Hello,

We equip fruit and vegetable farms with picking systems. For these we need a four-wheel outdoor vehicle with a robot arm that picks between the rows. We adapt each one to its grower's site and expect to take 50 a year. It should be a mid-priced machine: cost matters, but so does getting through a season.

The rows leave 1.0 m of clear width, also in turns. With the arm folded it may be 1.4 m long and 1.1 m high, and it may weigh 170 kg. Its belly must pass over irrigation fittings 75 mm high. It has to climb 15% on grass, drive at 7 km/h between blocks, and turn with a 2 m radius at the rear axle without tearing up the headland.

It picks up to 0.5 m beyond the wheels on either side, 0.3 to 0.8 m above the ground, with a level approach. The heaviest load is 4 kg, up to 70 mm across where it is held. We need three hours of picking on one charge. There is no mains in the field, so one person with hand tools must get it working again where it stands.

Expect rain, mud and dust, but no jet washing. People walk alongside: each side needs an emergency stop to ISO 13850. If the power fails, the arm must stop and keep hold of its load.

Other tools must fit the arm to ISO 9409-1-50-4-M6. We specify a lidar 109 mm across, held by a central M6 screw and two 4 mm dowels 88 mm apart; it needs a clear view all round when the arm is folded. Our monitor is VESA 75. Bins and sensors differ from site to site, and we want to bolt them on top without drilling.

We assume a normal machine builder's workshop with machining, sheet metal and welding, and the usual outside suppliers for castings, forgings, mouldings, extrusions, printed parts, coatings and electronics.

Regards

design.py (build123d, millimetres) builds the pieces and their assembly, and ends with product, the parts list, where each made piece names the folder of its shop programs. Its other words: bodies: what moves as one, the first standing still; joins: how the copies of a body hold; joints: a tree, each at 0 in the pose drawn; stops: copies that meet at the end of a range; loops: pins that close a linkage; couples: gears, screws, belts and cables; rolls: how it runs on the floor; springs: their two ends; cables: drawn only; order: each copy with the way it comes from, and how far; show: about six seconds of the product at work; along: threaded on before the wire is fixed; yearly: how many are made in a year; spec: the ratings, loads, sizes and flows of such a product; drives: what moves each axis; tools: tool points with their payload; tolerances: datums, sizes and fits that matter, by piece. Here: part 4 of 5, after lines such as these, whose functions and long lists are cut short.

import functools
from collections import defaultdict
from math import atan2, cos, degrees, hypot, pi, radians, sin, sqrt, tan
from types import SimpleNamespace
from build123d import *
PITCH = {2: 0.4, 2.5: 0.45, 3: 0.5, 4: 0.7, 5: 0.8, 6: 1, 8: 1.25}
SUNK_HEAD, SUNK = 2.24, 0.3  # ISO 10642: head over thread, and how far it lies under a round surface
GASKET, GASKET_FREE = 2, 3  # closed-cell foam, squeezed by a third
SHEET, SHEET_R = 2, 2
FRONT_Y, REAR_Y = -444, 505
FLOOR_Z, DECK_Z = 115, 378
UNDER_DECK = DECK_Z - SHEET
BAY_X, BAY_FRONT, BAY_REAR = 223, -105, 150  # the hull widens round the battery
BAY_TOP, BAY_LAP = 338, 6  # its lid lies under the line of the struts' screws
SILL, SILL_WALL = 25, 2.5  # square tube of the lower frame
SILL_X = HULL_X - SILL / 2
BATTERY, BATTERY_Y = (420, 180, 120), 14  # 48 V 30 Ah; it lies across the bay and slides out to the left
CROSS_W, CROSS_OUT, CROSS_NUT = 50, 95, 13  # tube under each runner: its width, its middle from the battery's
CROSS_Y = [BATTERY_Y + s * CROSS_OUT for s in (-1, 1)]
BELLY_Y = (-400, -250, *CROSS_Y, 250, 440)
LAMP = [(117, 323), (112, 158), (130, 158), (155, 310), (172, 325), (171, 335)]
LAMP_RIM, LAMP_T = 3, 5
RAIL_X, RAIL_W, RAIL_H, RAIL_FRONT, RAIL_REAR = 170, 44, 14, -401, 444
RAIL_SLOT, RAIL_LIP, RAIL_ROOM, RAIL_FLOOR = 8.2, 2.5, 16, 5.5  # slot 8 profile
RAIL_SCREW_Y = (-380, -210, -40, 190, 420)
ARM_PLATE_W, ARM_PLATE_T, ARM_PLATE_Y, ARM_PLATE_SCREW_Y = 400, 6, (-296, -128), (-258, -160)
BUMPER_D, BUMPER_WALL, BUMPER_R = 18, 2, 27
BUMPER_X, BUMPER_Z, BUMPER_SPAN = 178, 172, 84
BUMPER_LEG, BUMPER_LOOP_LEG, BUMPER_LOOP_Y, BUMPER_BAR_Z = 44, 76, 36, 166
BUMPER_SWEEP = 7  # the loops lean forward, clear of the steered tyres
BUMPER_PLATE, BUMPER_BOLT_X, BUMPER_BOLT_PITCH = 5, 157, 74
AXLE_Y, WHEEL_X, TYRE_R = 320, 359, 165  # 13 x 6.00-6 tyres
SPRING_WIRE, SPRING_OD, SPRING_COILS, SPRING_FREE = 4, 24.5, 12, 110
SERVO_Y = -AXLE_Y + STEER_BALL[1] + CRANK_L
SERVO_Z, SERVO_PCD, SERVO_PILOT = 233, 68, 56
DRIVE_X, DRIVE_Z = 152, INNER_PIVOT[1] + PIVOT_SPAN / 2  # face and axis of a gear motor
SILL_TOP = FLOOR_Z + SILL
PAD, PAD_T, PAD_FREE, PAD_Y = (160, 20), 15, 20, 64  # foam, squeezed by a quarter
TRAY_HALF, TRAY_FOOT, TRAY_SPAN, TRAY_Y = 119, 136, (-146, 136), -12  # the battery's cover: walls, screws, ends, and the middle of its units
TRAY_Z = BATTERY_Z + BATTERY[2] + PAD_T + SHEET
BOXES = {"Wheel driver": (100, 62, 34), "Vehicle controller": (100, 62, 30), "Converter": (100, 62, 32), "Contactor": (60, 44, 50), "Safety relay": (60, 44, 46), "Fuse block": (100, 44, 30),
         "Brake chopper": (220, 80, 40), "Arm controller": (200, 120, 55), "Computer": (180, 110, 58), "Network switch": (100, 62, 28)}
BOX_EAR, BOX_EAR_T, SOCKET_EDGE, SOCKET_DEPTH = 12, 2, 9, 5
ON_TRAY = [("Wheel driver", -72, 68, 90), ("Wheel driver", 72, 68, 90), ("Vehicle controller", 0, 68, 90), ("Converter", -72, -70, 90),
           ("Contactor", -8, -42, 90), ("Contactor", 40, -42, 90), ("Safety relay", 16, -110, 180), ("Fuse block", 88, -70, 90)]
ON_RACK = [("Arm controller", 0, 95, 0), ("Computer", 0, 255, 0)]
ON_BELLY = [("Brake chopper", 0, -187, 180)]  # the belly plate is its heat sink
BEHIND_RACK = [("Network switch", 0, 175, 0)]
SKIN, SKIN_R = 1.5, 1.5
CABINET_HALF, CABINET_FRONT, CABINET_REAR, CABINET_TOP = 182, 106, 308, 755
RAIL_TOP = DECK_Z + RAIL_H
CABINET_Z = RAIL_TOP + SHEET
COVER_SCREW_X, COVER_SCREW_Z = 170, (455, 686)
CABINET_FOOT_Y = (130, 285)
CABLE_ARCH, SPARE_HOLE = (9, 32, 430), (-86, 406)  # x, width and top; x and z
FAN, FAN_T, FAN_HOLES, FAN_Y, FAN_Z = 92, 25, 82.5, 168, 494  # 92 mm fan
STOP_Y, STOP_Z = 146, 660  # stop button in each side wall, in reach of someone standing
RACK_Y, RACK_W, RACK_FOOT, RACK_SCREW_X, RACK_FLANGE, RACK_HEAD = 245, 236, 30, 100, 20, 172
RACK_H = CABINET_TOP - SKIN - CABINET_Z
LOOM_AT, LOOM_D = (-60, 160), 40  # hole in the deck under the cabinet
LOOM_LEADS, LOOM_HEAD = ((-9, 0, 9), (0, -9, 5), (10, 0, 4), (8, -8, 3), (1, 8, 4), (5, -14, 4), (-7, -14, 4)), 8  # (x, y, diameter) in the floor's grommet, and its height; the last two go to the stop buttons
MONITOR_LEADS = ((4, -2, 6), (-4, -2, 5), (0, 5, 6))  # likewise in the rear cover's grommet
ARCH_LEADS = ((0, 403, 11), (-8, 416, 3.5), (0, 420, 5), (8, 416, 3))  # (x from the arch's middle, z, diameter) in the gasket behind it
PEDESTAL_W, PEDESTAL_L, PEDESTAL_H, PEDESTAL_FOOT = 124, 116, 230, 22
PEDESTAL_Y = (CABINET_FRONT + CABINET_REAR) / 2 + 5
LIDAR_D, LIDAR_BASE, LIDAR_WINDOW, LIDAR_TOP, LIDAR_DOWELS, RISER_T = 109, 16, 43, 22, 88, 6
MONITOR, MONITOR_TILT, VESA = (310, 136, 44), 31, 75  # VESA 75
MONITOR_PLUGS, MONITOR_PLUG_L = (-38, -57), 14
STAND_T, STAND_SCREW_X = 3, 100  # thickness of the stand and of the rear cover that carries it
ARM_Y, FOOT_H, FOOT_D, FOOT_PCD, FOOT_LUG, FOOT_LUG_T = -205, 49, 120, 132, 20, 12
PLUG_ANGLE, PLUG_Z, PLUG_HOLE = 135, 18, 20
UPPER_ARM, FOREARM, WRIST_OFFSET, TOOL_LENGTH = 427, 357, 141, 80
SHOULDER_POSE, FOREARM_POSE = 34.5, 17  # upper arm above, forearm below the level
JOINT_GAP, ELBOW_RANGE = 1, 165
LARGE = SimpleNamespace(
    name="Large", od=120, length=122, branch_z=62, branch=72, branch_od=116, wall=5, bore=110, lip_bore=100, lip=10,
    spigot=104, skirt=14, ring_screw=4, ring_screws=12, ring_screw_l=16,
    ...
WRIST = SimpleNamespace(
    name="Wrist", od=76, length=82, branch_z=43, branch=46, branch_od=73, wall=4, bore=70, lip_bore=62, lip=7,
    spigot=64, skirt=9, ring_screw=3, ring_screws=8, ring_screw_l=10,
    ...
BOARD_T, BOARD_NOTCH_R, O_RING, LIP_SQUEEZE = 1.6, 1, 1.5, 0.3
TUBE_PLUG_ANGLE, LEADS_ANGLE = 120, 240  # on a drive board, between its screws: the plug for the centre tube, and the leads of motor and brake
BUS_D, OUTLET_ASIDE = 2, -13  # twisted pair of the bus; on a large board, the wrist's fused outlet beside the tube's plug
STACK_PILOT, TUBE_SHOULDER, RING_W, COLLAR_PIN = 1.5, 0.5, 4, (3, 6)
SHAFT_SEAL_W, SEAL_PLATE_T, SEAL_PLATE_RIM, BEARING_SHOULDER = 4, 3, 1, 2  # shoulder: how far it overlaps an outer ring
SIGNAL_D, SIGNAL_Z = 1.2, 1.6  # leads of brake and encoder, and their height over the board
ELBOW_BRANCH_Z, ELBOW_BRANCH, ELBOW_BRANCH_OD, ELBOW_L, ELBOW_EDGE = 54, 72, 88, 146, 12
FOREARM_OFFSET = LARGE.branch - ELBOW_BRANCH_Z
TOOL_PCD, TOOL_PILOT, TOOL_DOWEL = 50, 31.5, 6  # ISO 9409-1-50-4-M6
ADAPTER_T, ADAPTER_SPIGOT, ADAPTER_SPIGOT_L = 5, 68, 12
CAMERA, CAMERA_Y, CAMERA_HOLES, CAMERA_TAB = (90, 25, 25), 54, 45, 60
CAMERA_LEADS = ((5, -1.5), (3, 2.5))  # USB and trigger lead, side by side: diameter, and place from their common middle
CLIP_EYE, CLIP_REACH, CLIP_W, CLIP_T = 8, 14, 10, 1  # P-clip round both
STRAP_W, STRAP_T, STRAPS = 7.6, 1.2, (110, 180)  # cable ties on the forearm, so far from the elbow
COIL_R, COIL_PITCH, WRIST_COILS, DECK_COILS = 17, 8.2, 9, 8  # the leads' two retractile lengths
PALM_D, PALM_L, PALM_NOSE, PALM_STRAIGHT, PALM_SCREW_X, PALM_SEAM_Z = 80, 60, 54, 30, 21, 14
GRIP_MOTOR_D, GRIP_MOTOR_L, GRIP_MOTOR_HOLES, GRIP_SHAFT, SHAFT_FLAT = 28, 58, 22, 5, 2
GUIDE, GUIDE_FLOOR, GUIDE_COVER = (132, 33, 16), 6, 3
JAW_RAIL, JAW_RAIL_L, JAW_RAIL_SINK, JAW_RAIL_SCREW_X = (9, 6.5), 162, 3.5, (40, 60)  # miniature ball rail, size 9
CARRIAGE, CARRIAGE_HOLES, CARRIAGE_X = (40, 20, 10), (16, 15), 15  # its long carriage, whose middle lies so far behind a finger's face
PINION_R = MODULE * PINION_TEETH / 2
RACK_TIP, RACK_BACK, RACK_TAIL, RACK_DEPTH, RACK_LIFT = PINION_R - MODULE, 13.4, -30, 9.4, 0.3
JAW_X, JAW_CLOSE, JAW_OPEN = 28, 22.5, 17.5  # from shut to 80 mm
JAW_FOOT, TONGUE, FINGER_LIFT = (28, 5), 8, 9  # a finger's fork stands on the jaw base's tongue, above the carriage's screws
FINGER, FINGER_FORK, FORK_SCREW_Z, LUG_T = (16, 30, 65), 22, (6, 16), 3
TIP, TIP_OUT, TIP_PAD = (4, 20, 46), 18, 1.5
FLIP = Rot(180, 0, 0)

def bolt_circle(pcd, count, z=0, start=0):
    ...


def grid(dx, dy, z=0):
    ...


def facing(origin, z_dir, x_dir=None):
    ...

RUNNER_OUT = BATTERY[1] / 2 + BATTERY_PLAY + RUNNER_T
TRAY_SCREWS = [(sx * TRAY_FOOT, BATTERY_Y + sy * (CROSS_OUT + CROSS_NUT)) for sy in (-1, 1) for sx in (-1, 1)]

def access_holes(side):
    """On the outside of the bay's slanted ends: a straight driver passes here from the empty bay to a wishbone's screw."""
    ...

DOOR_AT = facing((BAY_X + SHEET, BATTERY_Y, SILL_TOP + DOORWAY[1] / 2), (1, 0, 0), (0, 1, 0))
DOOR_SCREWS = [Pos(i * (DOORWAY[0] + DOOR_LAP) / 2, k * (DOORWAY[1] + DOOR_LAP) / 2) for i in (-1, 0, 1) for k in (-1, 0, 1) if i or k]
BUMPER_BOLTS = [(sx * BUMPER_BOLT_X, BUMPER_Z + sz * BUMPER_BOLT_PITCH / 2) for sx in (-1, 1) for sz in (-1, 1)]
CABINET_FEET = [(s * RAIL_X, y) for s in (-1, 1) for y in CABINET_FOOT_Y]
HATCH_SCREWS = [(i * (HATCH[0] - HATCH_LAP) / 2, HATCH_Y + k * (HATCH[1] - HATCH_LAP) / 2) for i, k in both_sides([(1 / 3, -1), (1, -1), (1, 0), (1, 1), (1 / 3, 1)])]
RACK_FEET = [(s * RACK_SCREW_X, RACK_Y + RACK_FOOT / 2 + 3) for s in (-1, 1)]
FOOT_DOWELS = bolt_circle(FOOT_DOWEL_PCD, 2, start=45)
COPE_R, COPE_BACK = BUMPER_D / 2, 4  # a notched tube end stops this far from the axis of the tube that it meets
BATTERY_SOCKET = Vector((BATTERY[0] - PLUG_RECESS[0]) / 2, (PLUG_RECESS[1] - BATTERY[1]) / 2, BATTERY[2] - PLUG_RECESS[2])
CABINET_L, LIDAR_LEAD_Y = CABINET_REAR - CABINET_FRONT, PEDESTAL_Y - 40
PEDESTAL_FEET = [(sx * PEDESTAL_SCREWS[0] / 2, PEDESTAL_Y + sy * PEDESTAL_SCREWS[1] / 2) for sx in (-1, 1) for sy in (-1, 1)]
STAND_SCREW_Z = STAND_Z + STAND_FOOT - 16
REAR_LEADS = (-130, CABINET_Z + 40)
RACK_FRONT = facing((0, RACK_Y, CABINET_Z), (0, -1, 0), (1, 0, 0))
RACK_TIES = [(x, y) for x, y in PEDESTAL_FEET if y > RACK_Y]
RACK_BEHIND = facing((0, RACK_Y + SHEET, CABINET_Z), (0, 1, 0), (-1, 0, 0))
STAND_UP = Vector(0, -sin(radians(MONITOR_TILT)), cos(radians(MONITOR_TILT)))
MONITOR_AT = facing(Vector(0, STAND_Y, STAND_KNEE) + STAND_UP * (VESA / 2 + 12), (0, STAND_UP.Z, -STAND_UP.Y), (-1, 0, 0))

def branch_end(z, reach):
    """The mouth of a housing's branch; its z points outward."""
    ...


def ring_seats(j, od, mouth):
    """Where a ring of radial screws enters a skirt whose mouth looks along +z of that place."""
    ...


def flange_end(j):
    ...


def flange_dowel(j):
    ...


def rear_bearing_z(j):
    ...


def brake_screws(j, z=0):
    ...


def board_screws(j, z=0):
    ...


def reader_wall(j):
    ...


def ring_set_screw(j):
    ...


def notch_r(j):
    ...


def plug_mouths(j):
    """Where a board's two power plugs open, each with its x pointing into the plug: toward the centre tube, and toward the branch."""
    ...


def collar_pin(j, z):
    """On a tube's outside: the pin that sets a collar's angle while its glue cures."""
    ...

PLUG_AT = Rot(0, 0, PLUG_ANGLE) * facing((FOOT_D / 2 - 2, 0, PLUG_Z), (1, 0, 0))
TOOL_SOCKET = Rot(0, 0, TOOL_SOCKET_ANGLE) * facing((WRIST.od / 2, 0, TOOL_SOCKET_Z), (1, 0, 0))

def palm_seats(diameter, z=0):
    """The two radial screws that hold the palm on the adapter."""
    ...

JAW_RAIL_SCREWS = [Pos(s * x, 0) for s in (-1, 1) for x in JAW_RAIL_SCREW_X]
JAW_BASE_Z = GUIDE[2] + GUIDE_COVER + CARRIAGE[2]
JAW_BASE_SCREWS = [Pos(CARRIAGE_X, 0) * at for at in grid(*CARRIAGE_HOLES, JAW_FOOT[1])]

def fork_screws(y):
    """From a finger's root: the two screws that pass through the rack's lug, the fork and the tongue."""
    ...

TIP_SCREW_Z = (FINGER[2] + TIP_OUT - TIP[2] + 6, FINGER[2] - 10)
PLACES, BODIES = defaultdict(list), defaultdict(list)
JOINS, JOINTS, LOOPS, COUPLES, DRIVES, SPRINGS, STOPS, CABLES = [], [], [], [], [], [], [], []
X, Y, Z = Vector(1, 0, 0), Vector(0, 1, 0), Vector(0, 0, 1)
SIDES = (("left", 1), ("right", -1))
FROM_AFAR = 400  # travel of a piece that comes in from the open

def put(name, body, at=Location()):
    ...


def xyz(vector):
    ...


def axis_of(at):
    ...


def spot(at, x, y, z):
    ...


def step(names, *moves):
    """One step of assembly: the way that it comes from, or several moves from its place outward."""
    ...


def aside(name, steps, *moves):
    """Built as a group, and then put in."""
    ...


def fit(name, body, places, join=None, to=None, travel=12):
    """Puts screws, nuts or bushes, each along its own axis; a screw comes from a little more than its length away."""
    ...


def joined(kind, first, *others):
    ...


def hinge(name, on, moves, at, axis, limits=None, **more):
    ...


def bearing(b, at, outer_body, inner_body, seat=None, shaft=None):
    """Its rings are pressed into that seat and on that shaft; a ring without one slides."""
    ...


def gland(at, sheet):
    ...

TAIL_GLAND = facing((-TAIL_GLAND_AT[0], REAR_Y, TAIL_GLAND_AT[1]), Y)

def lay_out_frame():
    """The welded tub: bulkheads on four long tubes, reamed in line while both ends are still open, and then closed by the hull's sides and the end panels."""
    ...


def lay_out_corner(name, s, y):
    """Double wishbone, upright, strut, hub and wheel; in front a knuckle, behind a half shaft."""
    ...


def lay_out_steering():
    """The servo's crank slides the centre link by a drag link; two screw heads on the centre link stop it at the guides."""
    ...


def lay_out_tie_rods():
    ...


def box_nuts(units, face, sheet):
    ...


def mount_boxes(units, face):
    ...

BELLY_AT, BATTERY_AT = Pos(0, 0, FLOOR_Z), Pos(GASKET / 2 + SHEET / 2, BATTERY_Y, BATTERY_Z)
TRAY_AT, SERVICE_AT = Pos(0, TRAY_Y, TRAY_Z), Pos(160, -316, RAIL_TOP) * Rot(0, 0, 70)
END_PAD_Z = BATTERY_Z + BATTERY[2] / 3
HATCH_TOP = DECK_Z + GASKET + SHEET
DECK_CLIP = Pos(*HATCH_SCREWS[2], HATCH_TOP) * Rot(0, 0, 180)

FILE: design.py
def lay_out_body():
    """Belly plate with runners and electrics, deck, hatch, rails and bumper. The deck is bedded on sealant along beams and end panels."""
    belly = put("Belly plate", "frame", Pos(0, 0, FLOOR_Z - SHEET))
    build = step(belly) + box_nuts(ON_BELLY, BELLY_AT, belly)
    for y, way in zip(CROSS_Y, (-1, 1)):
        member = joined("weld", put("Cross member", "frame", Pos(0, y, FLOOR_Z + SILL / 2) * Rot(0, 0, 90 * way)), belly)
        runner = joined("weld", put("Runner", "frame", Pos(0, BATTERY_Y + way * RUNNER_OUT, SILL_TOP) * Rot(0, 0, 90 + 90 * way)), member)
        build += step(member, Z) + step(runner, Z) + fit("Rivet nut M5", "frame", [Pos(s * TRAY_FOOT, y + way * CROSS_NUT, SILL_TOP) for _, s in SIDES], "crimp", member)
    cover = put("Battery cover", "frame")
    pads = [joined("glue", put("Battery pad", "frame", Pos(0, BATTERY_Y + s * PAD_Y, TRAY_Z - SHEET) * FLIP), cover) for s in (-1, 1)]
    build += mount_boxes(ON_BELLY, BELLY_AT) + aside("battery cover", step(cover) + box_nuts(ON_TRAY, TRAY_AT, cover) + step(pads, -Z) + mount_boxes(ON_TRAY, TRAY_AT), Z)
    build += fit("Button screw M5x12", "frame", [Pos(x, y, SILL_TOP + SHEET) for x, y in TRAY_SCREWS])
    steps = [one for side, s in SIDES for one in fit("Blind grommet", "frame", access_holes(s), "snap", f"{side.title()} hull-1")]
    steps += step(joined("glue", put("Battery pad", "frame", facing((-BAY_X, BATTERY_Y, END_PAD_Z), X, Y)), "Right hull-1"), X * 100)
    steps += aside("belly", build, -Z) + fit("Button screw M5x12", "frame", [Pos(s * SILL_X, y, FLOOR_Z - SHEET) * FLIP for _, s in SIDES for y in BELLY_Y])
    deck = put("Deck", "frame")
    steps += aside("deck", step(deck) + fit("Clinch nut M4", "frame", [Pos(x, y, UNDER_DECK) * FLIP for x, y in HATCH_SCREWS], "press", deck), Z)
    steps += step(joined("glue", put("Loom seal", "frame", Pos(*LOOM_AT, DECK_Z)), deck), Z) + step(joined("glue", put("Hatch gasket", "frame", Pos(0, 0, DECK_Z)), deck), Z)
    steps += step(put("Hatch", "frame", Pos(0, 0, DECK_Z + GASKET)), Z) + fit("Cable clip", "frame", [DECK_CLIP])
    steps += fit("Button screw M4x10", "frame", [Pos(*at, HATCH_TOP + CLIP_T * (at == HATCH_SCREWS[2])) for at in HATCH_SCREWS])
    rails = [put("Rail", "frame", Pos(s * RAIL_X, 0, DECK_Z)) for _, s in SIDES]
    steps += step(rails, Z)
    for y in reversed(ARM_PLATE_SCREW_Y + CABINET_FOOT_Y):
        steps += step([put("Slot nut", "frame", Pos(s * RAIL_X, y, RAIL_TOP - RAIL_LIP)) for _, s in SIDES], Y * (RAIL_FRONT - y - 20))
    steps += fit("Button screw M6x20", "frame", [Pos(s * RAIL_X, y, DECK_Z + RAIL_FLOOR) for _, s in SIDES for y in RAIL_SCREW_Y])
    steps += step(joined("rests", put("Service plug", "frame", SERVICE_AT), rails[0]), Z)

    face, build = FRONT_Y - BUMPER_PLATE, []
    bar = put("Bumper bar", "frame", Pos(0, face - BUMPER_LEG - BUMPER_R, BUMPER_BAR_Z))
    for _, s in SIDES:
        plate = put("Bumper plate", "frame", facing((s * BUMPER_BOLT_X, FRONT_Y, BUMPER_Z), -Y, X * s))
        hoop = joined("weld", put("Bumper hoop", "frame", facing((s * BUMPER_X, face, BUMPER_Z), X, -Y)), plate, bar)
        loop = joined("weld", put("Bumper loop", "frame", facing((s * BUMPER_X, face - BUMPER_LOOP_Y, BUMPER_Z), Y, X * s) * Rot(0, BUMPER_SWEEP, 0) * Pos(COPE_BACK, 0)), hoop)
        build += step(hoop, X * s) + step(plate, Y) + step(loop, X * s)
    return steps + aside("bumper", step(bar) + build, -Y) + fit("Cap screw M8x16", "frame", [facing((x, face, z), -Y) for x, z in BUMPER_BOLTS])


def gasket_stops(places, cover):
    """Spacers, bonded to a cover's inner face round its screws: the screws clamp steel on steel, and the gasket keeps its squeeze."""
    return fit("Gasket stop", "frame", places, "glue", cover)


def lay_out_battery():
    """The battery goes in last, and comes out of the standing robot by its door: eight screws, one plug, and a pull at its grip."""
    steps, at = step(put("Battery", "frame", BATTERY_AT), X * (BATTERY[0] + 40)), DOOR_AT * Pos(0, 0, GASKET)
    door = put("Battery door", "frame", at)
    build = step(door) + gasket_stops([at * place * FLIP for place in DOOR_SCREWS], door) + step(joined("glue", put("Door gasket", "frame", at * Pos(0, 0, -GASKET_FREE)), door), -X)
    build += step(joined("glue", put("Battery pad", "frame", facing((at.position.X, BATTERY_Y, END_PAD_Z), -X, Y)), door), -X)
    return steps + aside("battery door", build, X * 30, -Z * 20, X * FROM_AFAR) + fit("Button screw M5x12", "frame", [at * place * Pos(0, 0, SHEET) for place in DOOR_SCREWS])


LIDAR_AT = Pos(0, PEDESTAL_Y, CABINET_TOP + PEDESTAL_H + RISER_T)


def lay_out_cabinet():
    floor, rack = put("Cabinet floor", "frame"), put("Rack plate", "frame")
    build = step(floor) + fit("Clinch nut M5", "frame", [Pos(x, y, RAIL_TOP) * FLIP for x, y in RACK_FEET], "press", floor) + fit("Loom grommet", "frame", [Pos(*LOOM_AT, CABINET_Z)], "snap", floor)
    ties = fit("Clinch nut M5", "frame", [Pos(x, y, CABINET_Z + RACK_H - SHEET) * FLIP for x, y in RACK_TIES], "press", rack)
    build += aside("rack plate", step(rack) + box_nuts(ON_RACK, RACK_FRONT, rack) + box_nuts(BEHIND_RACK, RACK_BEHIND, rack) + ties, Z)
    build += fit("Button screw M5x8", "frame", [Pos(x, y, CABINET_Z + SHEET) for x, y in RACK_FEET])
    steps = aside("rack", build + mount_boxes(ON_RACK, RACK_FRONT) + mount_boxes(BEHIND_RACK, RACK_BEHIND), Z)
    halves = [put(f"{side.title()} cabinet half", "frame") for side, _ in SIDES]
    joined("weld", *halves)
    build, fans, stops = [], [], []
    for (side, s), half in zip(SIDES, halves):
        nuts = [facing((s * COVER_SCREW_X, y + way * SKIN, z), Y * way) for y, way in ((CABINET_FRONT, 1), (CABINET_REAR, -1)) for z in COVER_SCREW_Z]
        nuts += [Pos(x, y, CABINET_TOP - SKIN) * FLIP for x, y in PEDESTAL_FEET if x * s > 0 and (x, y) not in RACK_TIES]
        build += aside(f"{side} cabinet half", step(half) + fit("Clinch nut M5", "frame", nuts, "press", half), X * s)
        fan = facing((s * (CABINET_HALF - SKIN), FAN_Y, FAN_Z), X * s, Y)
        fans += step(put("Fan", "frame", fan), X * (-40 * s)) + fit("Button screw M4x10", "frame", [fan * at for at in grid(FAN_HOLES, FAN_HOLES, SKIN)])
        stop = facing((s * CABINET_HALF, STOP_Y, STOP_Z), X * s)
        stops += step([put("Stop switch", "frame", stop), put("Stop mushroom", "frame", stop)], X * s) + fit("Panel nut", "frame", [stop * Pos(0, 0, -SKIN) * FLIP], travel=45)
    build += gland(Pos(0, LIDAR_LEAD_Y, CABINET_TOP), SKIN)
    steps += aside("cabinet", build + fans + stops, Z) + fit("Button screw M6x10", "frame", [Pos(x, y, CABINET_Z + SKIN) for x, y in CABINET_FEET])

    riser = put("Lidar riser", "frame", LIDAR_AT * Pos(0, 0, -RISER_T))
    build = step(riser) + fit("Dowel 4x12", "frame", [LIDAR_AT * Pos(0, s * LIDAR_DOWELS / 2, -RISER_T - SHEET) for s in (-1, 1)], "press", riser)
    build += step([put(f"Lidar {part}", "frame", LIDAR_AT) for part in ("base", "window", "top")], Z) + step(put("Pedestal", "frame", Pos(0, PEDESTAL_Y, CABINET_TOP)), -Z)
    build += fit("Cap screw M6x16", "frame", [LIDAR_AT * Pos(0, 0, -RISER_T - SHEET) * FLIP])
    steps += aside("lidar", build, Z) + fit("Button screw M5x12", "frame", [Pos(x, y, CABINET_TOP + SHEET) for x, y in PEDESTAL_FEET])

    for name, gasket, y, way, thickness in (("Front cover", "Front gasket", CABINET_FRONT - GASKET, -1, SKIN), ("Rear cover", "Cover gasket", CABINET_REAR + GASKET, 1, STAND_T)):
        at = facing((0, y, 0), Y * way, X * -way)
        cover = put(name, "frame", at)
        lined = step(cover) + gasket_stops([at * Pos(s * COVER_SCREW_X, z) * FLIP for _, s in SIDES for z in COVER_SCREW_Z], cover)
        if way < 0:
            lined += step(joined("glue", put("Arch trim", "frame", at), cover), -Z)
        lined += step(joined("glue", put(gasket, "frame", at * Pos(0, 0, -GASKET_FREE)), cover), Y * -way)
        if way > 0:
            grommet = fit("Large grommet", "frame", [facing((REAR_LEADS[0], y + thickness, REAR_LEADS[1]), Y, -X)], "snap", cover)
            steps += aside("rear cover", lined + grommet + fit("Clinch nut M5", "frame", [facing((x, y, STAND_SCREW_Z), -Y) for x in (-STAND_SCREW_X, 0, STAND_SCREW_X)], "press", cover), Y)
        else:
            steps += aside("front cover", lined, Y * -10, Z * FROM_AFAR)
        steps += fit("Button screw M5x12", "frame", [facing((s * COVER_SCREW_X, y + way * thickness, z), Y * way) for _, s in SIDES for z in COVER_SCREW_Z])
    build = step(put("Monitor stand", "frame")) + step(put("Monitor", "frame", MONITOR_AT), axis_of(MONITOR_AT)) + fit("Button screw M4x10", "frame", [MONITOR_AT * at * FLIP for at in grid(VESA, VESA, -STAND_T)])
    return steps + aside("monitor", build, Y) + fit("Button screw M5x12", "frame", [facing((x, CABINET_REAR + GASKET + 2 * STAND_T, STAND_SCREW_Z), Y) for x in (-STAND_SCREW_X, 0, STAND_SCREW_X)])


def cap_screws(size, length, body, places):
    return fit(f"Cap screw M{size}x{length}", body, places)


def ring_screws(j, od, mouth, body):
    return fit(f"Countersunk screw M{j.ring_screw}x{j.ring_screw_l}", body, ring_seats(j, od - 2 * SUNK, mouth))


ARM_JOINTS = {}


def lay_out_joint(name, j, at, output_x, link, output, output_is_parent, limit):
    """One joint module: its housing belongs to link, its flange to output. Gives the steps that build it on the bench; its cap goes on once its leads are plugged."""
    size, rotor_body, back = j.name, f"{name} rotor", axis_of(at)
    turned = facing(at.position, back, output_x)
    fixed = lambda piece, z=0: put(f"{size} {piece}", link, at * Pos(0, 0, z))
    moving = lambda piece: put(f"{size} {piece}", output, turned)
    spinning = lambda piece: put(f"{size} {piece}", rotor_body, at)
    shell, case, shaft, flange = fixed("housing"), fixed("motor case"), spinning("rotor shaft"), moving("output flange")
    stator, rotor = joined("glue", fixed("stator"), case), joined("glue", spinning("rotor"), shaft)
    wave, flexspline, spline = joined("press", spinning("wave generator"), shaft), fixed("flexspline"), moving("circular spline")
    tube, reader = joined("press", moving("centre tube"), flange), fixed("encoder reader")

    # The brake's hub is pressed on while the shaft's front end stands bare on the anvil; wave generator and front bearing while its rear end does
    plate = joined("press", fixed("seal plate"), case)
    motor = step(case) + step(bearing(j.bearing, at * Pos(0, 0, rear_bearing_z(j)), link, rotor_body, case, shaft), back) + step(stator, -back) + aside(rotor_body, step(shaft) + step(rotor, back), -back)
    motor += step(joined("press", spinning("brake hub"), shaft), back) + aside(f"{name} seal plate", step(plate) + step(joined("press", fixed("shaft seal"), plate), back), -back)
    steps = step(shell) + aside(f"{name} motor", motor, -back) + step([flexspline, fixed("outer race"), moving("inner race"), spline, wave], -back)
    steps += cap_screws(j.screw, j.outer_screw_l, link, [at * place * FLIP for place in bolt_circle(j.outer_pcd, j.screws, j.spline_z, 180 / j.screws)])
    steps += step(joined("press", fixed("lip seal"), shell), -back)
    steps += step(bearing(j.bearing, at * Pos(0, 0, j.flange_z - j.bearing.width), output, rotor_body, shaft=shaft), -back)
    dowel = fit(f"{size} diamond pin", output, [turned * flange_dowel(j) * Pos(0, 0, -j.dowel_l / 2)], "press", flange)  # the rim centres; the pin's lands face round the circle and only set the angle
    steps += aside(f"{name} output", step(flange) + dowel + step(tube, back), -back)
    steps += cap_screws(j.screw, j.inner_screw_l, output, [turned * place * FLIP for place in bolt_circle(j.inner_pcd, j.screws, flange_end(j) + j.inner_sink, j.inner_start)])
    steps += step([fixed("brake"), spinning("brake disc")], back) + step(joined("glue", spinning("motor encoder ring"), shaft), back)
    steps += step(put(f"{size} output encoder ring", output, at), back) + fit("Set screw M2x4", output, [at * ring_set_screw(j)])
    steps += aside(f"{name} reader", step(reader) + step(bearing(j.tube_bearing, at * Pos(0, 0, reader_wall(j)), link, output, reader), -back), back)
    steps += cap_screws(j.stack_screw, j.brake_screw_l, link, [at * place for place in brake_screws(j, j.reader_z - j.brake_sink)])
    steps += fit(f"{size} board spacer", link, [at * place for place in board_screws(j, j.reader_z)]) + step(fixed("drive board", j.reader_z + j.spacer), back)
    steps += cap_screws(j.stack_screw, j.board_screw_l, link, [at * place for place in board_screws(j, j.reader_z + j.spacer + BOARD_T)])
    closing = aside(f"{name} cap", step(fixed("cap", j.length)) + step(fixed("cap O-ring", j.length - 2.15), -back), back * 30)
    closing += cap_screws(j.cap_screw, j.cap_screw_l, link, [at * place for place in bolt_circle(j.cap_pcd, j.cap_screws, j.length + j.cap_seat, 180 / j.cap_screws)])

    hinge(name, *((output, link) if output_is_parent else (link, output)), at.position, back, limit)
    hinge(rotor_body, link, rotor_body, at.position, back)
    COUPLES.append({"follows": rotor_body, "drive": name, "ratio": -101 if output_is_parent else 101, "between": [wave, flexspline if output_is_parent else spline], "unit": True})
    # Large: 1.73 N m x 101 x 70%, within the 140 N m that the reducer bears on average. Wrist: the 14 N m that its reducer bears on average. The brakes slip at 202 and 25 N m, 1.8 times the most that gravity asks
    DRIVES.append({"joint": name, "by": [stator, rotor], "speed": 180, "brake": True} | ({"rated": 120, "peak": 157} if j is LARGE else {"rated": 14, "peak": 28}))
    ARM_JOINTS[name] = SimpleNamespace(j=j, at=at, link=link, output=output, turned=turned, mouth=at * branch_end(j.branch_z, j.branch), closing=closing)
    return steps


def lay_out_tube(name, j, body, start, end):
    """A tube with a collar bonded and pinned into each end."""
    tube, (size, length) = put(f"{name} tube", body, start * Pos(0, 0, j.collar_t)), COLLAR_PIN
    steps = step(tube)
    for mouth in (start, end):
        plug = joined("glue", put(f"{name} collar", body, mouth), tube)
        steps += step(plug, -axis_of(mouth)) + fit(f"Dowel {size}x{length}", body, [mouth * collar_pin(j, j.collar_t + j.collar_in / 2) * Pos(0, 0, -length)], "press", plug)
    return steps


FOOT_AT = Pos(0, ARM_Y, RAIL_TOP + ARM_PLATE_T)
UPPER_WAY = Vector(0, -cos(radians(SHOULDER_POSE)), sin(radians(SHOULDER_POSE)))
FORE_WAY = Vector(0, cos(radians(FOREARM_POSE)), -sin(radians(FOREARM_POSE)))
SHOULDER = FOOT_AT.position + Z * (FOOT_H + JOINT_GAP + LARGE.branch_z)
ELBOW = SHOULDER + UPPER_WAY * UPPER_ARM
WRIST_1 = ELBOW + FORE_WAY * FOREARM
WRIST_2 = WRIST_1 - X * WRIST_OFFSET
WRIST_3 = WRIST_2 + Z * (WRIST.branch_z + JOINT_GAP + WRIST.branch)
ELBOW_AT = facing(ELBOW - X * LARGE.branch, X, FORE_WAY)
TOOL_AT = facing(WRIST_3 + Y * TOOL_LENGTH, Y, -X)
GUIDE_AT = TOOL_AT * Pos(0, 0, ADAPTER_T + PALM_L)
CAMERA_CLIP = TOOL_AT * Pos(-CAMERA_HOLES / 2, CAMERA_Y) * Rot(0, 180, 0)
STRAPS_AT = [facing(ELBOW - X * FOREARM_OFFSET + FORE_WAY * along, FORE_WAY, X) for along in STRAPS]
PAD_Z = FINGER[2] + TIP_OUT - 12
GRIP_POINT = spot(GUIDE_AT, 0, 0, JAW_BASE_Z + FINGER_LIFT + PAD_Z)

def lay_out_arm():
    """From the plate on the rails out to the tool flange."""
    side, turn, fold_back = LARGE.branch + JOINT_GAP, (-360, 360), 180 - SHOULDER_POSE + FOREARM_POSE
    modules = [lay_out_joint("J1", LARGE, facing(SHOULDER - Z * LARGE.branch_z, Z, -X), X, "shoulder", "frame", True, turn),
               lay_out_joint("J2", LARGE, facing(SHOULDER - X * side, -X, UPPER_WAY), Z, "upper arm", "shoulder", True, turn),
               lay_out_joint("J3", LARGE, facing(ELBOW - X * side, -X, -UPPER_WAY), FORE_WAY, "upper arm", "forearm", False, (-ELBOW_RANGE - fold_back, ELBOW_RANGE - fold_back)),
               lay_out_joint("J4", WRIST, facing(WRIST_1 - X * (FOREARM_OFFSET + WRIST.branch_z), X, -FORE_WAY), Z, "forearm", "wrist 1", False, turn),
               lay_out_joint("J5", WRIST, facing(WRIST_2 + Z * WRIST.branch_z, -Z, X), Y, "wrist 1", "wrist 2", False, turn),
               lay_out_joint("J6", WRIST, facing(WRIST_3 + Y * WRIST.branch_z, -Y, -Z), X, "wrist 2", "hand", False, turn)]
    j1, j2, j3, j4, j5, j6 = ARM_JOINTS.values()

    lugs = [FOOT_AT * at for at in bolt_circle(FOOT_PCD, 4)]
    plate = put("Arm plate", "frame", Pos(0, 0, RAIL_TOP))
    build = step(plate) + fit("Dowel 6x12", "frame", [FOOT_AT * at * Pos(0, 0, -ARM_PLATE_T) for at in FOOT_DOWELS], "press", plate)
    connector = step([put(name, "frame", FOOT_AT * PLUG_AT) for name in ("Arm socket", "Arm plug")], axis_of(PLUG_AT) * 20)
    build += aside("foot", step(put("Foot", "frame", FOOT_AT)) + connector, Z) + cap_screws(8, 30, "frame", [at * Pos(0, 0, FOOT_LUG_T) for at in lugs])
    build += fit("Lock nut M8", "frame", [at * Pos(0, 0, -ARM_PLATE_T) * FLIP for at in lugs])
    steps = aside("arm plate", build, Z) + cap_screws(6, 14, "frame", [Pos(s * RAIL_X, y, FOOT_AT.position.Z) for _, s in SIDES for y in ARM_PLATE_SCREW_Y])
    steps += aside("J1", modules[0], Z) + ring_screws(LARGE, FOOT_D, FOOT_AT * Pos(0, 0, FOOT_H), "frame")
    steps += aside("J2", modules[1], -X) + ring_screws(LARGE, LARGE.branch_od, j1.mouth, "shoulder") + j1.closing
    steps += aside("upper arm tube", lay_out_tube("Upper arm", LARGE, "upper arm", j2.mouth, j3.mouth), UPPER_WAY) + ring_screws(LARGE, LARGE.branch_od, j2.mouth, "upper arm")
    steps += aside("J3", modules[2], UPPER_WAY) + ring_screws(LARGE, LARGE.branch_od, j3.mouth, "upper arm") + j2.closing

    mouth, sleeve, skirt_at = ELBOW_AT * branch_end(ELBOW_BRANCH_Z, ELBOW_BRANCH), j4.turned * Pos(0, 0, -JOINT_GAP), j6.turned * Pos(0, 0, -JOINT_GAP)
    build = step(put("Elbow", "forearm", ELBOW_AT)) + aside("forearm tube", lay_out_tube("Forearm", WRIST, "forearm", mouth, j4.mouth), FORE_WAY) + ring_screws(WRIST, WRIST.branch_od, mouth, "forearm")
    build += aside("J4", modules[3], FORE_WAY) + ring_screws(WRIST, WRIST.branch_od, j4.mouth, "forearm")
    build += step(put("Wrist sleeve", "wrist 1", sleeve), -X) + ring_screws(WRIST, WRIST.branch_od, sleeve, "wrist 1")
    build += aside("J5", modules[4], -X) + ring_screws(WRIST, WRIST.branch_od, j5.mouth, "wrist 1")
    build += aside("J6", modules[5], Z) + ring_screws(WRIST, WRIST.branch_od, j6.mouth, "wrist 2")
    flange = put("Tool flange", "hand", skirt_at)
    build += aside("tool flange", step(flange) + fit("Tool socket", "hand", [skirt_at * TOOL_SOCKET]), Y)
    build += ring_screws(WRIST, WRIST.od, skirt_at, "hand") + fit("Dowel 6x16", "hand", [TOOL_AT * Pos(0, TOOL_PCD / 2, -8)], "press", flange)
    return steps + aside("forearm", build + j4.closing + j5.closing + j6.closing, X) + ring_screws(LARGE, LARGE.od, ELBOW_AT * FLIP, "forearm") + j3.closing


def lay_out_gripper():
    """A pinion between two racks closes the jaws, which run on a ball rail; without power the motor's brake keeps the grip."""
    steps = step(put("Adapter", "hand", TOOL_AT), Y * 30) + cap_screws(6, 16, "hand", [TOOL_AT * at for at in bolt_circle(TOOL_PCD, 4, 7, 45)])
    steps += step(put("Camera", "hand", TOOL_AT * Pos(0, CAMERA_Y, ADAPTER_T)), Y * 30) + fit("Cable clip", "hand", [CAMERA_CLIP])
    steps += cap_screws(3, 10, "hand", [CAMERA_CLIP * Pos(0, 0, CLIP_T), TOOL_AT * Pos(CAMERA_HOLES / 2, CAMERA_Y) * FLIP])
    steps += [{"put": [joined("tie", put("Cable strap", "forearm", at), "Forearm tube-1")], "in_place": "tied"} for at in STRAPS_AT]
    palm = TOOL_AT * Pos(0, 0, ADAPTER_T)
    steps += step(put("Palm", "hand", palm), Y * 30) + fit("Countersunk screw M4x16", "hand", [palm * at for at in palm_seats(PALM_D - 2 * SUNK)])
    motor = [put("Gripper motor", "hand", GUIDE_AT), put("Gripper motor shaft", "pinion", GUIDE_AT)]
    pinion = joined("glue", put("Pinion", "pinion", GUIDE_AT * Pos(0, 0, GUIDE_FLOOR + 1)), motor[1])
    build = step(put("Jaw guide", "hand", GUIDE_AT)) + step(motor, -Y) + cap_screws(2.5, 10, "hand", [GUIDE_AT * Pos(s * GRIP_MOTOR_HOLES / 2, 0, GUIDE_FLOOR) for s in (-1, 1)]) + step(pinion, Y)
    hinge("gripper", "hand", "pinion", GUIDE_AT.position, Y, (-round(degrees(JAW_OPEN / PINION_R), 2), round(degrees(JAW_CLOSE / PINION_R), 2)))
    DRIVES.append({"joint": "gripper", "by": motor, "rated": 1, "peak": 1.6, "speed": 300, "brake": True})
    fingers, rail = [], GUIDE_AT * Pos(0, 0, GUIDE[2] + GUIDE_COVER)
    for number in (1, 2):
        body, jaw = f"jaw {number}", GUIDE_AT * Rot(0, 0, 180 * (number - 1))
        base, outward = jaw * Pos(JAW_X, 0, JAW_BASE_Z), Plane(jaw).x_dir
        root = base * Pos(0, 0, FINGER_LIFT)
        rack, tip_at = put("Jaw rack", body, jaw * Pos(0, 0, GUIDE_FLOOR + RACK_LIFT)), root * facing((0, 0, 0), -X, Z)
        build += step(rack, Y)
        fingers += step(put("Jaw carriage", body, base * Pos(CARRIAGE_X, 0, -CARRIAGE[2])), outward * 70) + step(put("Jaw base", body, base), Y * 40) + cap_screws(3, 8, body, [base * at for at in JAW_BASE_SCREWS])
        finger, tip = put("Finger", body, root), put("Fingertip", body, tip_at)
        pad = joined("glue", put("Finger pad", body, tip_at * Pos(PAD_Z, 0, TIP[0])), tip)
        parts = step(finger) + step(tip, axis_of(tip_at)) + fit("Countersunk screw M3x10", body, [tip_at * Pos(z, 0, TIP[0]) for z in TIP_SCREW_Z]) + step(pad, axis_of(tip_at))
        fingers += aside(body, parts, Y * 30) + cap_screws(4, 25, body, [root * at for at in fork_screws(RACK_BACK)])
        JOINTS.append({"name": body, "type": "slide", "on": "hand", "moves": body, "at": xyz(base.position), "axis": xyz(outward), "range": [-JAW_CLOSE, JAW_OPEN]})
        COUPLES.append({"follows": body, "drive": "gripper", "ratio": -radians(PINION_R), "between": [rack, pinion]})
    steps += aside("jaw guide", build, Y * 60) + step(put("Guide cover", "hand", GUIDE_AT * Pos(0, 0, GUIDE[2])), Y * 50) + fit("Countersunk screw M4x25", "hand", [rail * Pos(s * PALM_SCREW_X, 0) for s in (-1, 1)])
    return steps + step(put("Jaw rail", "hand", rail), Y * 50) + cap_screws(3, 12, "hand", [rail * at * Pos(0, 0, JAW_RAIL[1] - JAW_RAIL_SINK) for at in JAW_RAIL_SCREWS]) + fingers


ORDER = lay_out_frame()
CORNERS = {f"{end} {side}": lay_out_corner(f"{end} {side}", s, y) for end, y in (("front", -AXLE_Y), ("rear", AXLE_Y)) for side, s in SIDES}
ORDER += lay_out_steering() + [s for suspension, _ in CORNERS.values() for s in suspension] + lay_out_tie_rods() + lay_out_body()
ORDER += [s for _, wheel in CORNERS.values() for s in wheel] + lay_out_cabinet() + lay_out_arm() + lay_out_gripper() + lay_out_battery()


# ================================================================ cables
BLACK_LEAD, RED_LEAD, GREY_LEAD, WHITE_LEAD, BLUE_LEAD = "black rubber", "#b82020 rubber", "#55565a rubber", "#e8e8e6 rubber", "#1f4fd0 rubber"
BEND = 3.3  # radius of a cable's bend, in diameters


def on(body, *points):
    return [(body, Vector(point)) for point in points]


def laid(d, finish, corners, bend=BEND):
    """A cable in straight runs between those corners, each of them rounded."""
    ways = [(b[1] - a[1]).normalized() for a, b in zip(corners, corners[1:])]
    through = [(*corners[0], ways[0])]
    for (body, point), before, after in zip(corners[1:], ways, ways[1:]):
        setback = bend * d * tan(radians(before.get_angle(after)) / 2)
        through += [(body, point - before * setback, before), (body, point + after * setback, after)]
    through.append((*corners[-1], ways[-1]))
    through = [this for this, last in zip(through, [None, *through]) if not last or (this[1] - last[1]).length > 0.5]
    CABLES.append({"d": d, "finish": finish, "through": [[body, xyz(point), xyz(way)] for body, point, way in through]})


def hung(d, finish, points, first, last):
    """A cable that hangs in a smooth curve through those points; first and last are its directions at the ends."""
    pulls = [(b[1] - a[1]) / (b[1] - a[1]).length ** 2 for a, b in zip(points, points[1:])]
    ways = [first] + [before + after for before, after in zip(pulls, pulls[1:])] + [last]
    CABLES.append({"d": d, "finish": finish, "through": [[body, xyz(point), xyz(Vector(way).normalized())] for (body, point), way in zip(points, ways)]})


def coil(at, turns):
    """Points of a retractile coil round the z of that place."""
    return [spot(at * Rot(0, 0, 60 * i), COIL_R, 0, COIL_PITCH * i / 6) for i in range(6 * turns + 1)]


def from_board(joint, mouth, size, side, aside=0):
    """The start of a core at its plug, and its corner over the lane; side is -1 for plus, 0 for minus and 1 for the bus."""
    j = joint.j
    at = joint.at * mouth * Pos(0, 0, j.reader_z + j.spacer + BOARD_T + j.plug_z)
    return spot(at, 0, j.bus_aside if side > 0 else aside + (side + 0.5) * size.plug_pitch, 0), spot(at, -j.plug_gap, side * (max(size.core, BUS_D) + 0.2), 0)


def along_joint(joint, point, z):
    back = axis_of(joint.at)
    return point + back * (z - (point - joint.at.position).dot(back))


def through_tube(joint, size, side):
    """From a drive board down the centre tube, and out through the output flange."""
    j = joint.j
    start, corner = from_board(joint, plug_mouths(j)[0], size, side, 0 if size is j else OUTLET_ASIDE)
    return on(joint.link, start, corner, along_joint(joint, corner, j.wall_z[1])) + on(joint.output, along_joint(joint, corner, flange_end(j) + 2))


def through_branch(joint, side):
    """From the other plugs past the board's flat and the motor case, and out through the branch."""
    start, corner = from_board(joint, plug_mouths(joint.j)[1], joint.j, side)
    return on(joint.link, start, corner, along_joint(joint, corner, joint.j.branch_z))


def joint_lead(joint, d, finish, start, aside, height):
    """Up the notch in brake and reader, with a bow of slack for drawing its plug, through the board's notch, and over into its socket."""
    j, (_, lane, low) = joint.j, start[-1]
    at, top, rise = joint.at * Rot(0, 0, LEADS_ANGLE), j.reader_z + j.spacer + BOARD_T, j.board_notch + 2
    bow = (j.case_d / 2 + j.od / 20, lane, (low + j.reader_z) / 2)
    points = [*start, bow, (rise, lane, j.reader_z), (rise, lane, top), ((rise + j.socket_r) / 2, (lane + aside) / 2, top + height + 2), (j.socket_r, aside, top + height)]
    hung(d, finish, on(joint.link, *[spot(at, *point) for point in points]), axis_of(at) if len(start) > 1 else Plane(at).x_dir, -Plane(at).x_dir)


def wire_arm():
    """Two single cores and the bus run from board to board, each lead with a plug that passes the centre tubes; motor, brake and encoder are plugged in on top of their own board."""
    j1, j2, j3, j4, j5, j6 = ARM_JOINTS.values()
    gripper = spot(GUIDE_AT, 0, 0, -GRIP_MOTOR_L)
    for side, finish in ((-1, RED_LEAD), (0, BLACK_LEAD), (1, GREY_LEAD)):
        thick, thin = (BUS_D if side > 0 else j.core for j in (LARGE, WRIST))
        down = through_tube(j1, LARGE, side)[:-1]
        corner = up_to(down[-1][1], FOOT_AT.position.Z + PLUG_Z)
        laid(thick, finish, down + on("frame", corner, corner + axis_of(PLUG_AT) * (FOOT_D / 2 - 14)))
        laid(thick, finish, through_branch(j1, side) + through_tube(j2, LARGE, side)[::-1])
        shoulder, top = through_branch(j2, side), through_branch(j3, side)
        twist = (shoulder[-1][1] + top[-1][1]) / 2 + X * (4 * side * LARGE.core)
        laid(thick, finish, shoulder + on("upper arm", twist) + top[::-1])
        elbow = through_tube(j3, WRIST, side)
        laid(thin, finish, elbow + on("forearm", elbow[-1][1] + X * (ELBOW_BRANCH_Z - 2)) + through_branch(j4, side)[::-1])
        for near, far in ((j4, j5), (j5, j6)):
            laid(thin, finish, through_tube(near, WRIST, side) + through_branch(far, side)[::-1])
        tool = through_tube(j6, WRIST, side)
        laid(thin, finish, tool + on("hand", across(tool[-1][1], gripper.Y)))
    spare = [spot(PLACES["Tool socket"][0], 0, 0, -depth) for depth in (9, WRIST.od / 2 - 7)]
    laid(3, BLACK_LEAD, on("hand", *spare, across(spare[1], gripper.Y)))
    for joint in ARM_JOINTS.values():
        j, (phase, pitch) = joint.j, joint.j.phase
        for side in (-1, 0, 1):
            aside, inner = side * (phase + 0.2), notch_r(j) + phase + 1
            joint_lead(joint, phase, RED_LEAD, [(inner, aside, z) for z in (j.stator_z[1] + 2.5, j.wall_z[1] + 2)], side * pitch, j.plug_z)
        for side, finish, z in ((1, WHITE_LEAD, j.wall_z[1] + 5), (-1, GREY_LEAD, j.brake_z + 1)):
            joint_lead(joint, SIGNAL_D, finish, [(notch_r(j), side * (j.notch / 2 - 2), z)], side * j.socket_aside, SIGNAL_Z)


def socket(name, along, number=0, beside=0):
    """A point in the socket strip of a boxed unit."""
    _, width, height = BOXES[name]
    return spot(PLACES[name][number], along, SOCKET_EDGE - width / 2 + beside, height - SOCKET_DEPTH)


def across(point, y):
    return Vector(point.X, y, point.Z)


def up_to(point, z):
    return Vector(point.X, point.Y, z)


def wire_base():
    """The cables arch over the units on the battery cover in three layers, and run fore and aft through the bulkheads; every plug is in reach of the hatch."""
    low, middle, high, window = 349, 358, 367, 330

    def from_tray(d, finish, start, z, *rest):
        laid(d, finish, on("frame", start, up_to(start, z), *rest))

    def hop(d, finish, start, end, z, *via):
        from_tray(d, finish, start, z, *[(x, y, z) for x, y in via], up_to(end, z), end)

    def to_rear(d, finish, start, z, x, unit):
        end = spot(PLACES[unit][0], 0, 0, -36)
        from_tray(d, finish, start, z, (x, 130, z), (x, 250, end.Z), (end.X, 420, end.Z), end)

    plug, under_lid = spot(BATTERY_AT, *BATTERY_SOCKET) + Z * 16, BAY_TOP - 6
    hop(7, RED_LEAD, plug - Y * 12, socket("Fuse block", -43), under_lid)
    hop(7, BLACK_LEAD, plug + Y * 12, socket("Fuse block", -35), under_lid)
    for finish, beside in ((RED_LEAD, -3), (BLACK_LEAD, 3)):
        hop(5, finish, socket("Fuse block", 7, 0, beside), socket("Brake chopper", -70 - beside), low)
    hop(3, GREY_LEAD, socket("Vehicle controller", -35), socket("Brake chopper", 40), low, (-35, -30))
    to_rear(7, RED_LEAD, socket("Fuse block", 43), high, 110, "Isolator")
    to_rear(7, RED_LEAD, socket("Contactor", 22), high, 8, "Isolator")
    hop(7, RED_LEAD, socket("Contactor", -8), socket("Contactor", 4, 1), high)
    hop(7, RED_LEAD, socket("Contactor", -8, 1), socket("Fuse block", -13), high)
    hop(4, RED_LEAD, socket("Contactor", 14), socket("Fuse block", 28), middle)
    to_rear(7, BLACK_LEAD, socket("Fuse block", 35), middle, 120, "Charging socket")
    hop(6, BLACK_LEAD, socket("Fuse block", -21), socket("Converter", -20), middle)
    hop(3, GREY_LEAD, socket("Converter", 40), socket("Vehicle controller", -40), low)
    hop(3, GREY_LEAD, socket("Safety relay", 19), socket("Vehicle controller", -30), low)
    servo = Vector(0, SERVO_Y, SERVO_Z + 88)
    hop(6, BLACK_LEAD, socket("Fuse block", -28), servo + X * 8, middle)
    hop(3, GREY_LEAD, socket("Vehicle controller", -20), servo - X * 8, low, (-25, -20))
    for number, s in enumerate((-1, 1)):
        for finish, beside in ((RED_LEAD, -3), (BLACK_LEAD, 3)):
            hop(5, finish, socket("Fuse block", 12 + 8 * number, 0, beside), socket("Wheel driver", -38 + beside, number), middle)
        hop(3, GREY_LEAD, socket("Safety relay", -23 * s), socket("Contactor", -20, number), low)
        hop(3, GREY_LEAD, socket("Safety relay", -3 * s), socket("Wheel driver", -20, number), low)
        hop(3, GREY_LEAD, socket("Vehicle controller", 8 * number), socket("Wheel driver", -10, number), low)
        for d, finish, along, y in ((7, BLACK_LEAD, 25, 230), (4, GREY_LEAD, 40, 165)):
            hop(d, finish, socket("Wheel driver", along, number), Vector(s * (DRIVE_X - 40), y, DRIVE_Z + (36 if y > 180 else 32)), low)
        for end, way in ((FRONT_Y, 1), (REAR_Y, -1)):
            for finish, beside in ((RED_LEAD, -1), (BLACK_LEAD, 1)):
                lamp, x, z = Vector(s * (LAMP[1][0] + 11) + beside, end + way * (LAMP_T + 4), LAMP[1][1] + 140), s * 128 + beside, low + beside
                from_tray(1.8, finish, socket("Vehicle controller", 30 - 8 * way + 3 * s + beside), z, (x, 56 - 60 * way, z), (x, end + way * 260, window), lamp + Y * (way * 60), lamp)
    loom = ((BLACK_LEAD, socket("Fuse block", 0), "Arm controller"), (RED_LEAD, socket("Converter", 20), "Computer"), (GREY_LEAD, socket("Safety relay", 15), "Arm controller"),
            (GREY_LEAD, socket("Vehicle controller", 45), "Computer"), (RED_LEAD, socket("Converter", 8), "Arm controller"))
    for (x, y, d), (finish, start, unit) in zip(LOOM_LEADS, loom):
        riser, end = Vector(LOOM_AT[0] + x, LOOM_AT[1] + y, 0), socket(unit, LOOM_AT[0] + x)
        from_tray(d, finish, start, high - 2, up_to(riser, high - 2) - Y * 50, up_to(riser, high - 20), up_to(riser, end.Z), end)
    for (x, y, d), (_, s) in zip(LOOM_LEADS[len(loom):], SIDES):
        riser, stop = Vector(LOOM_AT[0] + x, LOOM_AT[1] + y, 0), Vector(s * (CABINET_HALF - 36), STOP_Y, STOP_Z)
        from_tray(d, GREY_LEAD, socket("Safety relay", -8 * s), high - 2, up_to(riser, high - 2) - Y * 50, up_to(riser, high - 20), up_to(riser, STOP_Z), stop)


def wire_cabinet():
    """Inside the cabinet, and the leads that hang outside it."""
    lane, side = 172, RACK_W / 2 + 14
    for finish, unit, along, port, x in ((BLUE_LEAD, "Computer", 70, -30, side), (BLUE_LEAD, "Arm controller", 85, -15, side + 7), (RED_LEAD, "Computer", 60, 0, side + 14)):
        start, end = socket(unit, along), socket("Network switch", port)
        laid(4, finish, on("frame", start, across(start, lane), (x, lane, start.Z), (x, 295, end.Z), across(end, 295), end))
    for _, s in SIDES:
        for finish, beside in ((RED_LEAD, -1), (BLACK_LEAD, 1)):
            start, fan = socket("Computer", s * (80 + beside)), Vector(s * (CABINET_HALF - SKIN - FAN_T / 2), FAN_Y + beside, FAN_Z + FAN / 2)
            laid(1.8, finish, on("frame", start, across(start, fan.Y), up_to(fan, start.Z), fan))

    lidar, computer = spot(LIDAR_AT, 0, -LIDAR_D / 2 - 8, LIDAR_BASE / 2), socket("Computer", 0)
    drip = [(16, 160, 680), (56, 146, 610), (40, 132, 566), (6, 140, 586)]
    hung(5, BLACK_LEAD, on("frame", lidar, (10, 122, 972), (12, 128, 936), (12, 128, 872), (12, 128, 836), (2, LIDAR_LEAD_Y - 6, 806), *[(0, LIDAR_LEAD_Y, CABINET_TOP + up) for up in (30, 22, -10, -22)], *drip, computer), -Y, Y)

    arch, floor = CABLE_ARCH[0], HATCH_TOP + 7
    through_arch = [[(arch + aside, CABINET_FRONT + y, z) for y in (-26, -7, 3, 20)] for aside, z, _ in ARCH_LEADS]
    hung(11, BLACK_LEAD, on("frame", spot(FOOT_AT * PLUG_AT, 0, 0, 64), (-122, -66, 402), (-100, 4, floor), (-22, 36, floor + 6), *through_arch[0], (arch, 160, 422), socket("Arm controller", arch)), axis_of(PLUG_AT), Y)
    hung(4, BLUE_LEAD, on("frame", spot(FOOT_AT * PLUG_AT, -8, 0, 62), (-112, -88, 408), (-80, -60, 392), (10, -84, 390), (60, -118, 402), (84, -160, 403), (82, -228, 402), (92, -278, 402), (116, -300, 401), spot(SERVICE_AT, 0, 17, 8)), axis_of(PLUG_AT), -Plane(SERVICE_AT).y_dir)

    x, z = REAR_LEADS
    bores = [(-across_x, up) for across_x, up, _ in MONITOR_LEADS]
    indoors = lambda shift, up, along: [*[(x + shift, CABINET_REAR + y, z + up) for y in (22, 8, -2, -16)], (x + shift - 4, 230, z + 16), (x + shift, 160, z + 110), socket("Computer", along) - Y * 32 - Z * 12, socket("Computer", along)]
    upper, lower = (spot(MONITOR_AT, MONITOR[0] / 2 + MONITOR_PLUG_L, y, MONITOR[2] / 2) for y in MONITOR_PLUGS)
    hung(6, BLACK_LEAD, on("frame", lower, (-198, 540, 586), (-176, 583, 530), (-160, 521, 439), (-138, 400, 408), *indoors(*bores[0], -45)), (-1, 0.2, -0.1), Y)
    hung(5, BLACK_LEAD, on("frame", spot(MONITOR_AT, 135, -MONITOR[1] / 2, MONITOR[2] / 2), (-148, 580, 560), (-146, 572, 500), (-128, 500, 452), (-122, 400, 414), *indoors(*bores[1], -32)), -STAND_UP, Y)
    supply = socket("Converter", 30)
    hung(6, BLACK_LEAD, on("frame", supply, supply + (-10, 30, 36), (-90, 150, 350), (-95, 270, 330), *[spot(TAIL_GLAND, 0, 0, out) for out in (-60, -12, 24, 34)], (-140, 580, 330), (-205, 556, 358), (-212, 500, 402), (-170, 420, 420), *indoors(*bores[2], -72)), Z, Y)
    hung(3.5, BLACK_LEAD, on("frame", upper, (-190, 456, 620), (-180, 416, 570), (-190, 454, 507), (-205, 416, 417), (-232, 299, 370), (-228, 200, 373), (-210, 126, 392), (-194, 80, 404), (-156, 56, 402),
                             (-148, 28, 442), (-120, 20, 487), (-70, 10, 474), (-14, 46, 428), *through_arch[1], (arch - 10, 148, 438), (arch - 20, 152, 500), socket("Computer", -16) - Y * 34 - Z * 16, socket("Computer", -16)), (-1, -0.3, 0), Y)

    # The camera's leads hang outside. A clip beside the plug takes their pull, two ties hold them on the forearm, and a second clip on the deck.
    # Between them lie two retractile coils: 0.96 m for the three wrist joints (0.25 m a turn each), and 0.85 m for shoulder and elbow
    camera, eye = spot(TOOL_AT, -CAMERA[0] / 2, CAMERA_Y, ADAPTER_T + CAMERA[2] / 2), Pos(CLIP_REACH, 0, CLIP_EYE / 2 + CLIP_T)
    for (d, shift), finish, way_in in zip(CAMERA_LEADS, (BLACK_LEAD, WHITE_LEAD), through_arch[2:]):
        near = lambda origin, *points: [Vector(origin) + point + X * shift for point in points]
        top, tail = (CAMERA_CLIP * eye).position, (DECK_CLIP * eye).position
        wrist = coil(facing(top + (30, 6, -36 - shift), -Z, -X), WRIST_COILS)
        points = on("hand", camera + Y * shift, camera + (20 + shift, shift, 14), *near(top, (22, 8, 36), (4, 0, 26), (0, 0, 7), (0, 0, -7)))
        points += [(("hand", "wrist 2", "wrist 1", "forearm")[4 * i // len(wrist)], point) for i, point in enumerate(wrist)]
        points += on("forearm", *near(WRIST_1, (-62, 98, 10), (-20, 80, -10), (32, 46, -8), (46, -10, 0), (30, -70, 21)))
        points += on("forearm", *[spot(at, (WRIST.tube_od + CLIP_EYE) / 2 + shift, 0, along) for at in STRAPS_AT[::-1] for along in (8, -8)], *near(ELBOW, (38, 76, -42)))
        points += on("frame", *near((0, 0, 0), (46, -470, 630), (80, -422, 523), (120, -362, 438), (124, -305, 410), (124, -210, 406), (tail.X - 4, -150, 416), (tail.X + COIL_R / 2, -126, 416)))
        points += on("frame", *coil(facing((tail.X, tail.Y - 102 + shift, HATCH_TOP + COIL_R + 3), Y, X), DECK_COILS), *near(tail, (0, -8, 0), (0, 8, 0), (-20, 40, 8), (-84, 58, 26)))
        points += on("frame", *way_in, (arch + 8 + 2 * shift, 148, 442), (arch + 16 + shift, 152, 500), socket("Computer", 33 + 2 * shift) - Y * 36 - Z * 18, socket("Computer", 33 + 2 * shift))
        hung(d, finish, points, X, Y)


wire_base()
wire_cabinet()
wire_arm()

# ================================================================ materials, finishes and bought parts
def made(material, finish, *names, **more):
    return {name: {"folder": name.lower().replace(" ", "_"), "material": material, "finish": finish, **more} for name in names}


def bought(what, finish, material, grams, *threads, **more):
    return {"bought": what, "finish": finish, "material": material, "grams": grams, **({"threads": list(threads)} if threads else {}), **more}


def thread(size, at, length, male=False, pitch=None):
    """It runs from that place against the place's z."""
    return {"male": male, "d": size, "pitch": pitch or PITCH[size], "from": xyz(at.position), "to": xyz(spot(at, 0, 0, -length))}


STEEL, MILD, ALLOY, CASTING = "steel", "mild steel S235", "aluminium 6061-T6", "aluminium A356"
BLACK, WHITE, SILVER, BLUE = "#17181a paint", "#f2f2f0 paint", "#c9cacc paint", "#7dbcf0 paint"
BRIGHT, BLACK_ALLOY, DARK = "anodised aluminium", "#1b1c1e anodised", "#1c1c1e plastic"
STRUT, CARDAN, WHEEL = f"sealed spring strut with oil damper, 133 mm between eyes, coil spring {SPRING_WIRE} x {SPRING_OD}, {SPRING_COILS} coils, free length {SPRING_FREE}, 24 N/mm", "double Cardan half shaft, 32 mm joints, 14 mm hexagon stubs", "wheel with tubeless tyre 13x6.00-6 on a pressed rim, 4 x 80"
GEAR_MOTOR = "brushless gear motor 48 V 600 W with 28:1 right-angle planetary gearbox, brake and encoder"
SERVO = "geared servo actuator 48 V 150 W with driver and absolute encoder, CAN"
GRIP_MOTOR = "geared servo motor 48 V 12 W, 1 N m, 28 mm, with spring-applied brake, driver and encoder, CAN"
LIDAR, STOP = "16-line lidar 12 V 12 W", "emergency stop switch 22 mm, IP67 at front and rear, two potted normally closed contacts, 24 V 3 A"
CONNECTOR = "rectangular connector with M20 stem, 48 V 20 A and bus, socket with plug"


def joint_parts(j, size, watts, holds, weight):
    """What is bought for a joint of that size. holds: the brake's torque; weight scales the grams."""
    reducer = f"strain wave reducer size {size}, 100:1, high-torque hat type, with crossed roller output bearing"
    motor, brake = f"frameless brushless motor {j.stator_d} mm, 48 V {watts} W", f"spring-applied holding brake {j.brake_d} mm, {holds} N m, 48 V 6 W, with square hub"
    encoder = "housed dual absolute magnetic ring encoder with Wiegand turn counter, 3.3 V 0.2 W"
    grams = lambda g: round(g * weight)
    parts = {"flexspline": bought(reducer, STEEL, STEEL, grams(130)), "outer race": bought(reducer, STEEL, STEEL, grams(360)), "circular spline": bought(reducer, STEEL, STEEL, grams(190)),
             "inner race": bought(reducer, STEEL, STEEL, grams(300), *[thread(j.screw, at * FLIP, j.race_z - j.spline_z - 0.5) for at in bolt_circle(j.inner_pcd, j.screws, j.spline_z, j.inner_start)]),
             "wave generator": bought(reducer, STEEL, STEEL, grams(150)), "stator": bought(motor, "copper", STEEL, grams(560)), "rotor": bought(motor, "blackened steel", STEEL, grams(190)),
             "brake": bought(brake, "blackened steel", STEEL, grams(340)), "brake disc": bought(brake, STEEL, STEEL, grams(25)), "brake hub": bought(brake, STEEL, STEEL, grams(30)),
             "shaft seal": bought(f"rotary shaft seal {j.collar_d} x {j.seal_d} x {SHAFT_SEAL_W}", "black rubber", "rubber FKM", grams(4)),
             "motor encoder ring": bought(encoder, "blackened steel", STEEL, grams(16)), "output encoder ring": bought(encoder, "blackened steel", STEEL, grams(10), thread(2, ring_set_screw(j) * Pos(0, 0, 1), 5)),
             "encoder reader": bought(encoder, BLACK_ALLOY, "aluminium", grams(90), *[thread(j.stack_screw, at, 8) for at in board_screws(j, j.reader_z)]),
             "board spacer": bought(f"spacer sleeve M{j.stack_screw} x {j.spacer}", "brass", "brass", round(0.02 * j.spacer * j.stack_screw ** 2, 1)), "lip seal": bought(f"rotary lip seal {j.spigot} x {j.bore}, made to size", "black rubber", "rubber NBR", grams(5)),
             "diamond pin": bought(f"diamond dowel pin {j.dowel} x {j.dowel_l}, hardened, shank ground to s6", STEEL, STEEL, round(0.005 * j.dowel ** 2 * j.dowel_l, 1)),
             "cap O-ring": bought(f"O-ring {j.lip_bore - 1.6 * O_RING:g} x {O_RING}", "black rubber", "rubber NBR", 1)}
    return {f"{j.name} {name}": part for name, part in parts.items()}


# Cap and shoulder screws are class 12.9 and countersunk screws 10.9, with zinc flake; button screws are A2.
# Each screw without a lock nut takes medium threadlocker, and the arm's skirts take flange sealant.
STANDARD = {"Cap screw": "ISO4762", "Button screw": "ISO7380", "Countersunk screw": "ISO10642", "Set screw": "ISO4026", "Lock nut": "ISO7040", "Thin nut": "ISO4035", "Clinch nut": "CLINCH", "Dowel": "ISO2338"}
PIECES = {
    **made(MILD, BLACK, "Bulkhead", "Sill", "Beam", "Cross member", "Runner", "Motor plate", "Servo plate", "Nut plate", "Bumper bar", "Bumper hoop", "Bumper loop", "Bumper plate", "Steering crank", "Arm plate"),
    **made("steel DC01", BLACK, "Left hull", "Right hull", "Bay lid", "Front panel", "Rear panel", "Belly plate", "Battery cover", "Battery door", "Monitor stand"),
    **made("steel DC01", WHITE, "Deck", "Hatch", "Left cabinet half", "Right cabinet half", "Front cover", "Rear cover", "Cabinet floor", "Rack plate", "Pedestal"),
    **made("acrylic", "#fafafa plastic", "Left lens", "Right lens"),
    "Left tail lens": {"folder": "left_lens", "material": "acrylic", "finish": "#c02020 plastic"},
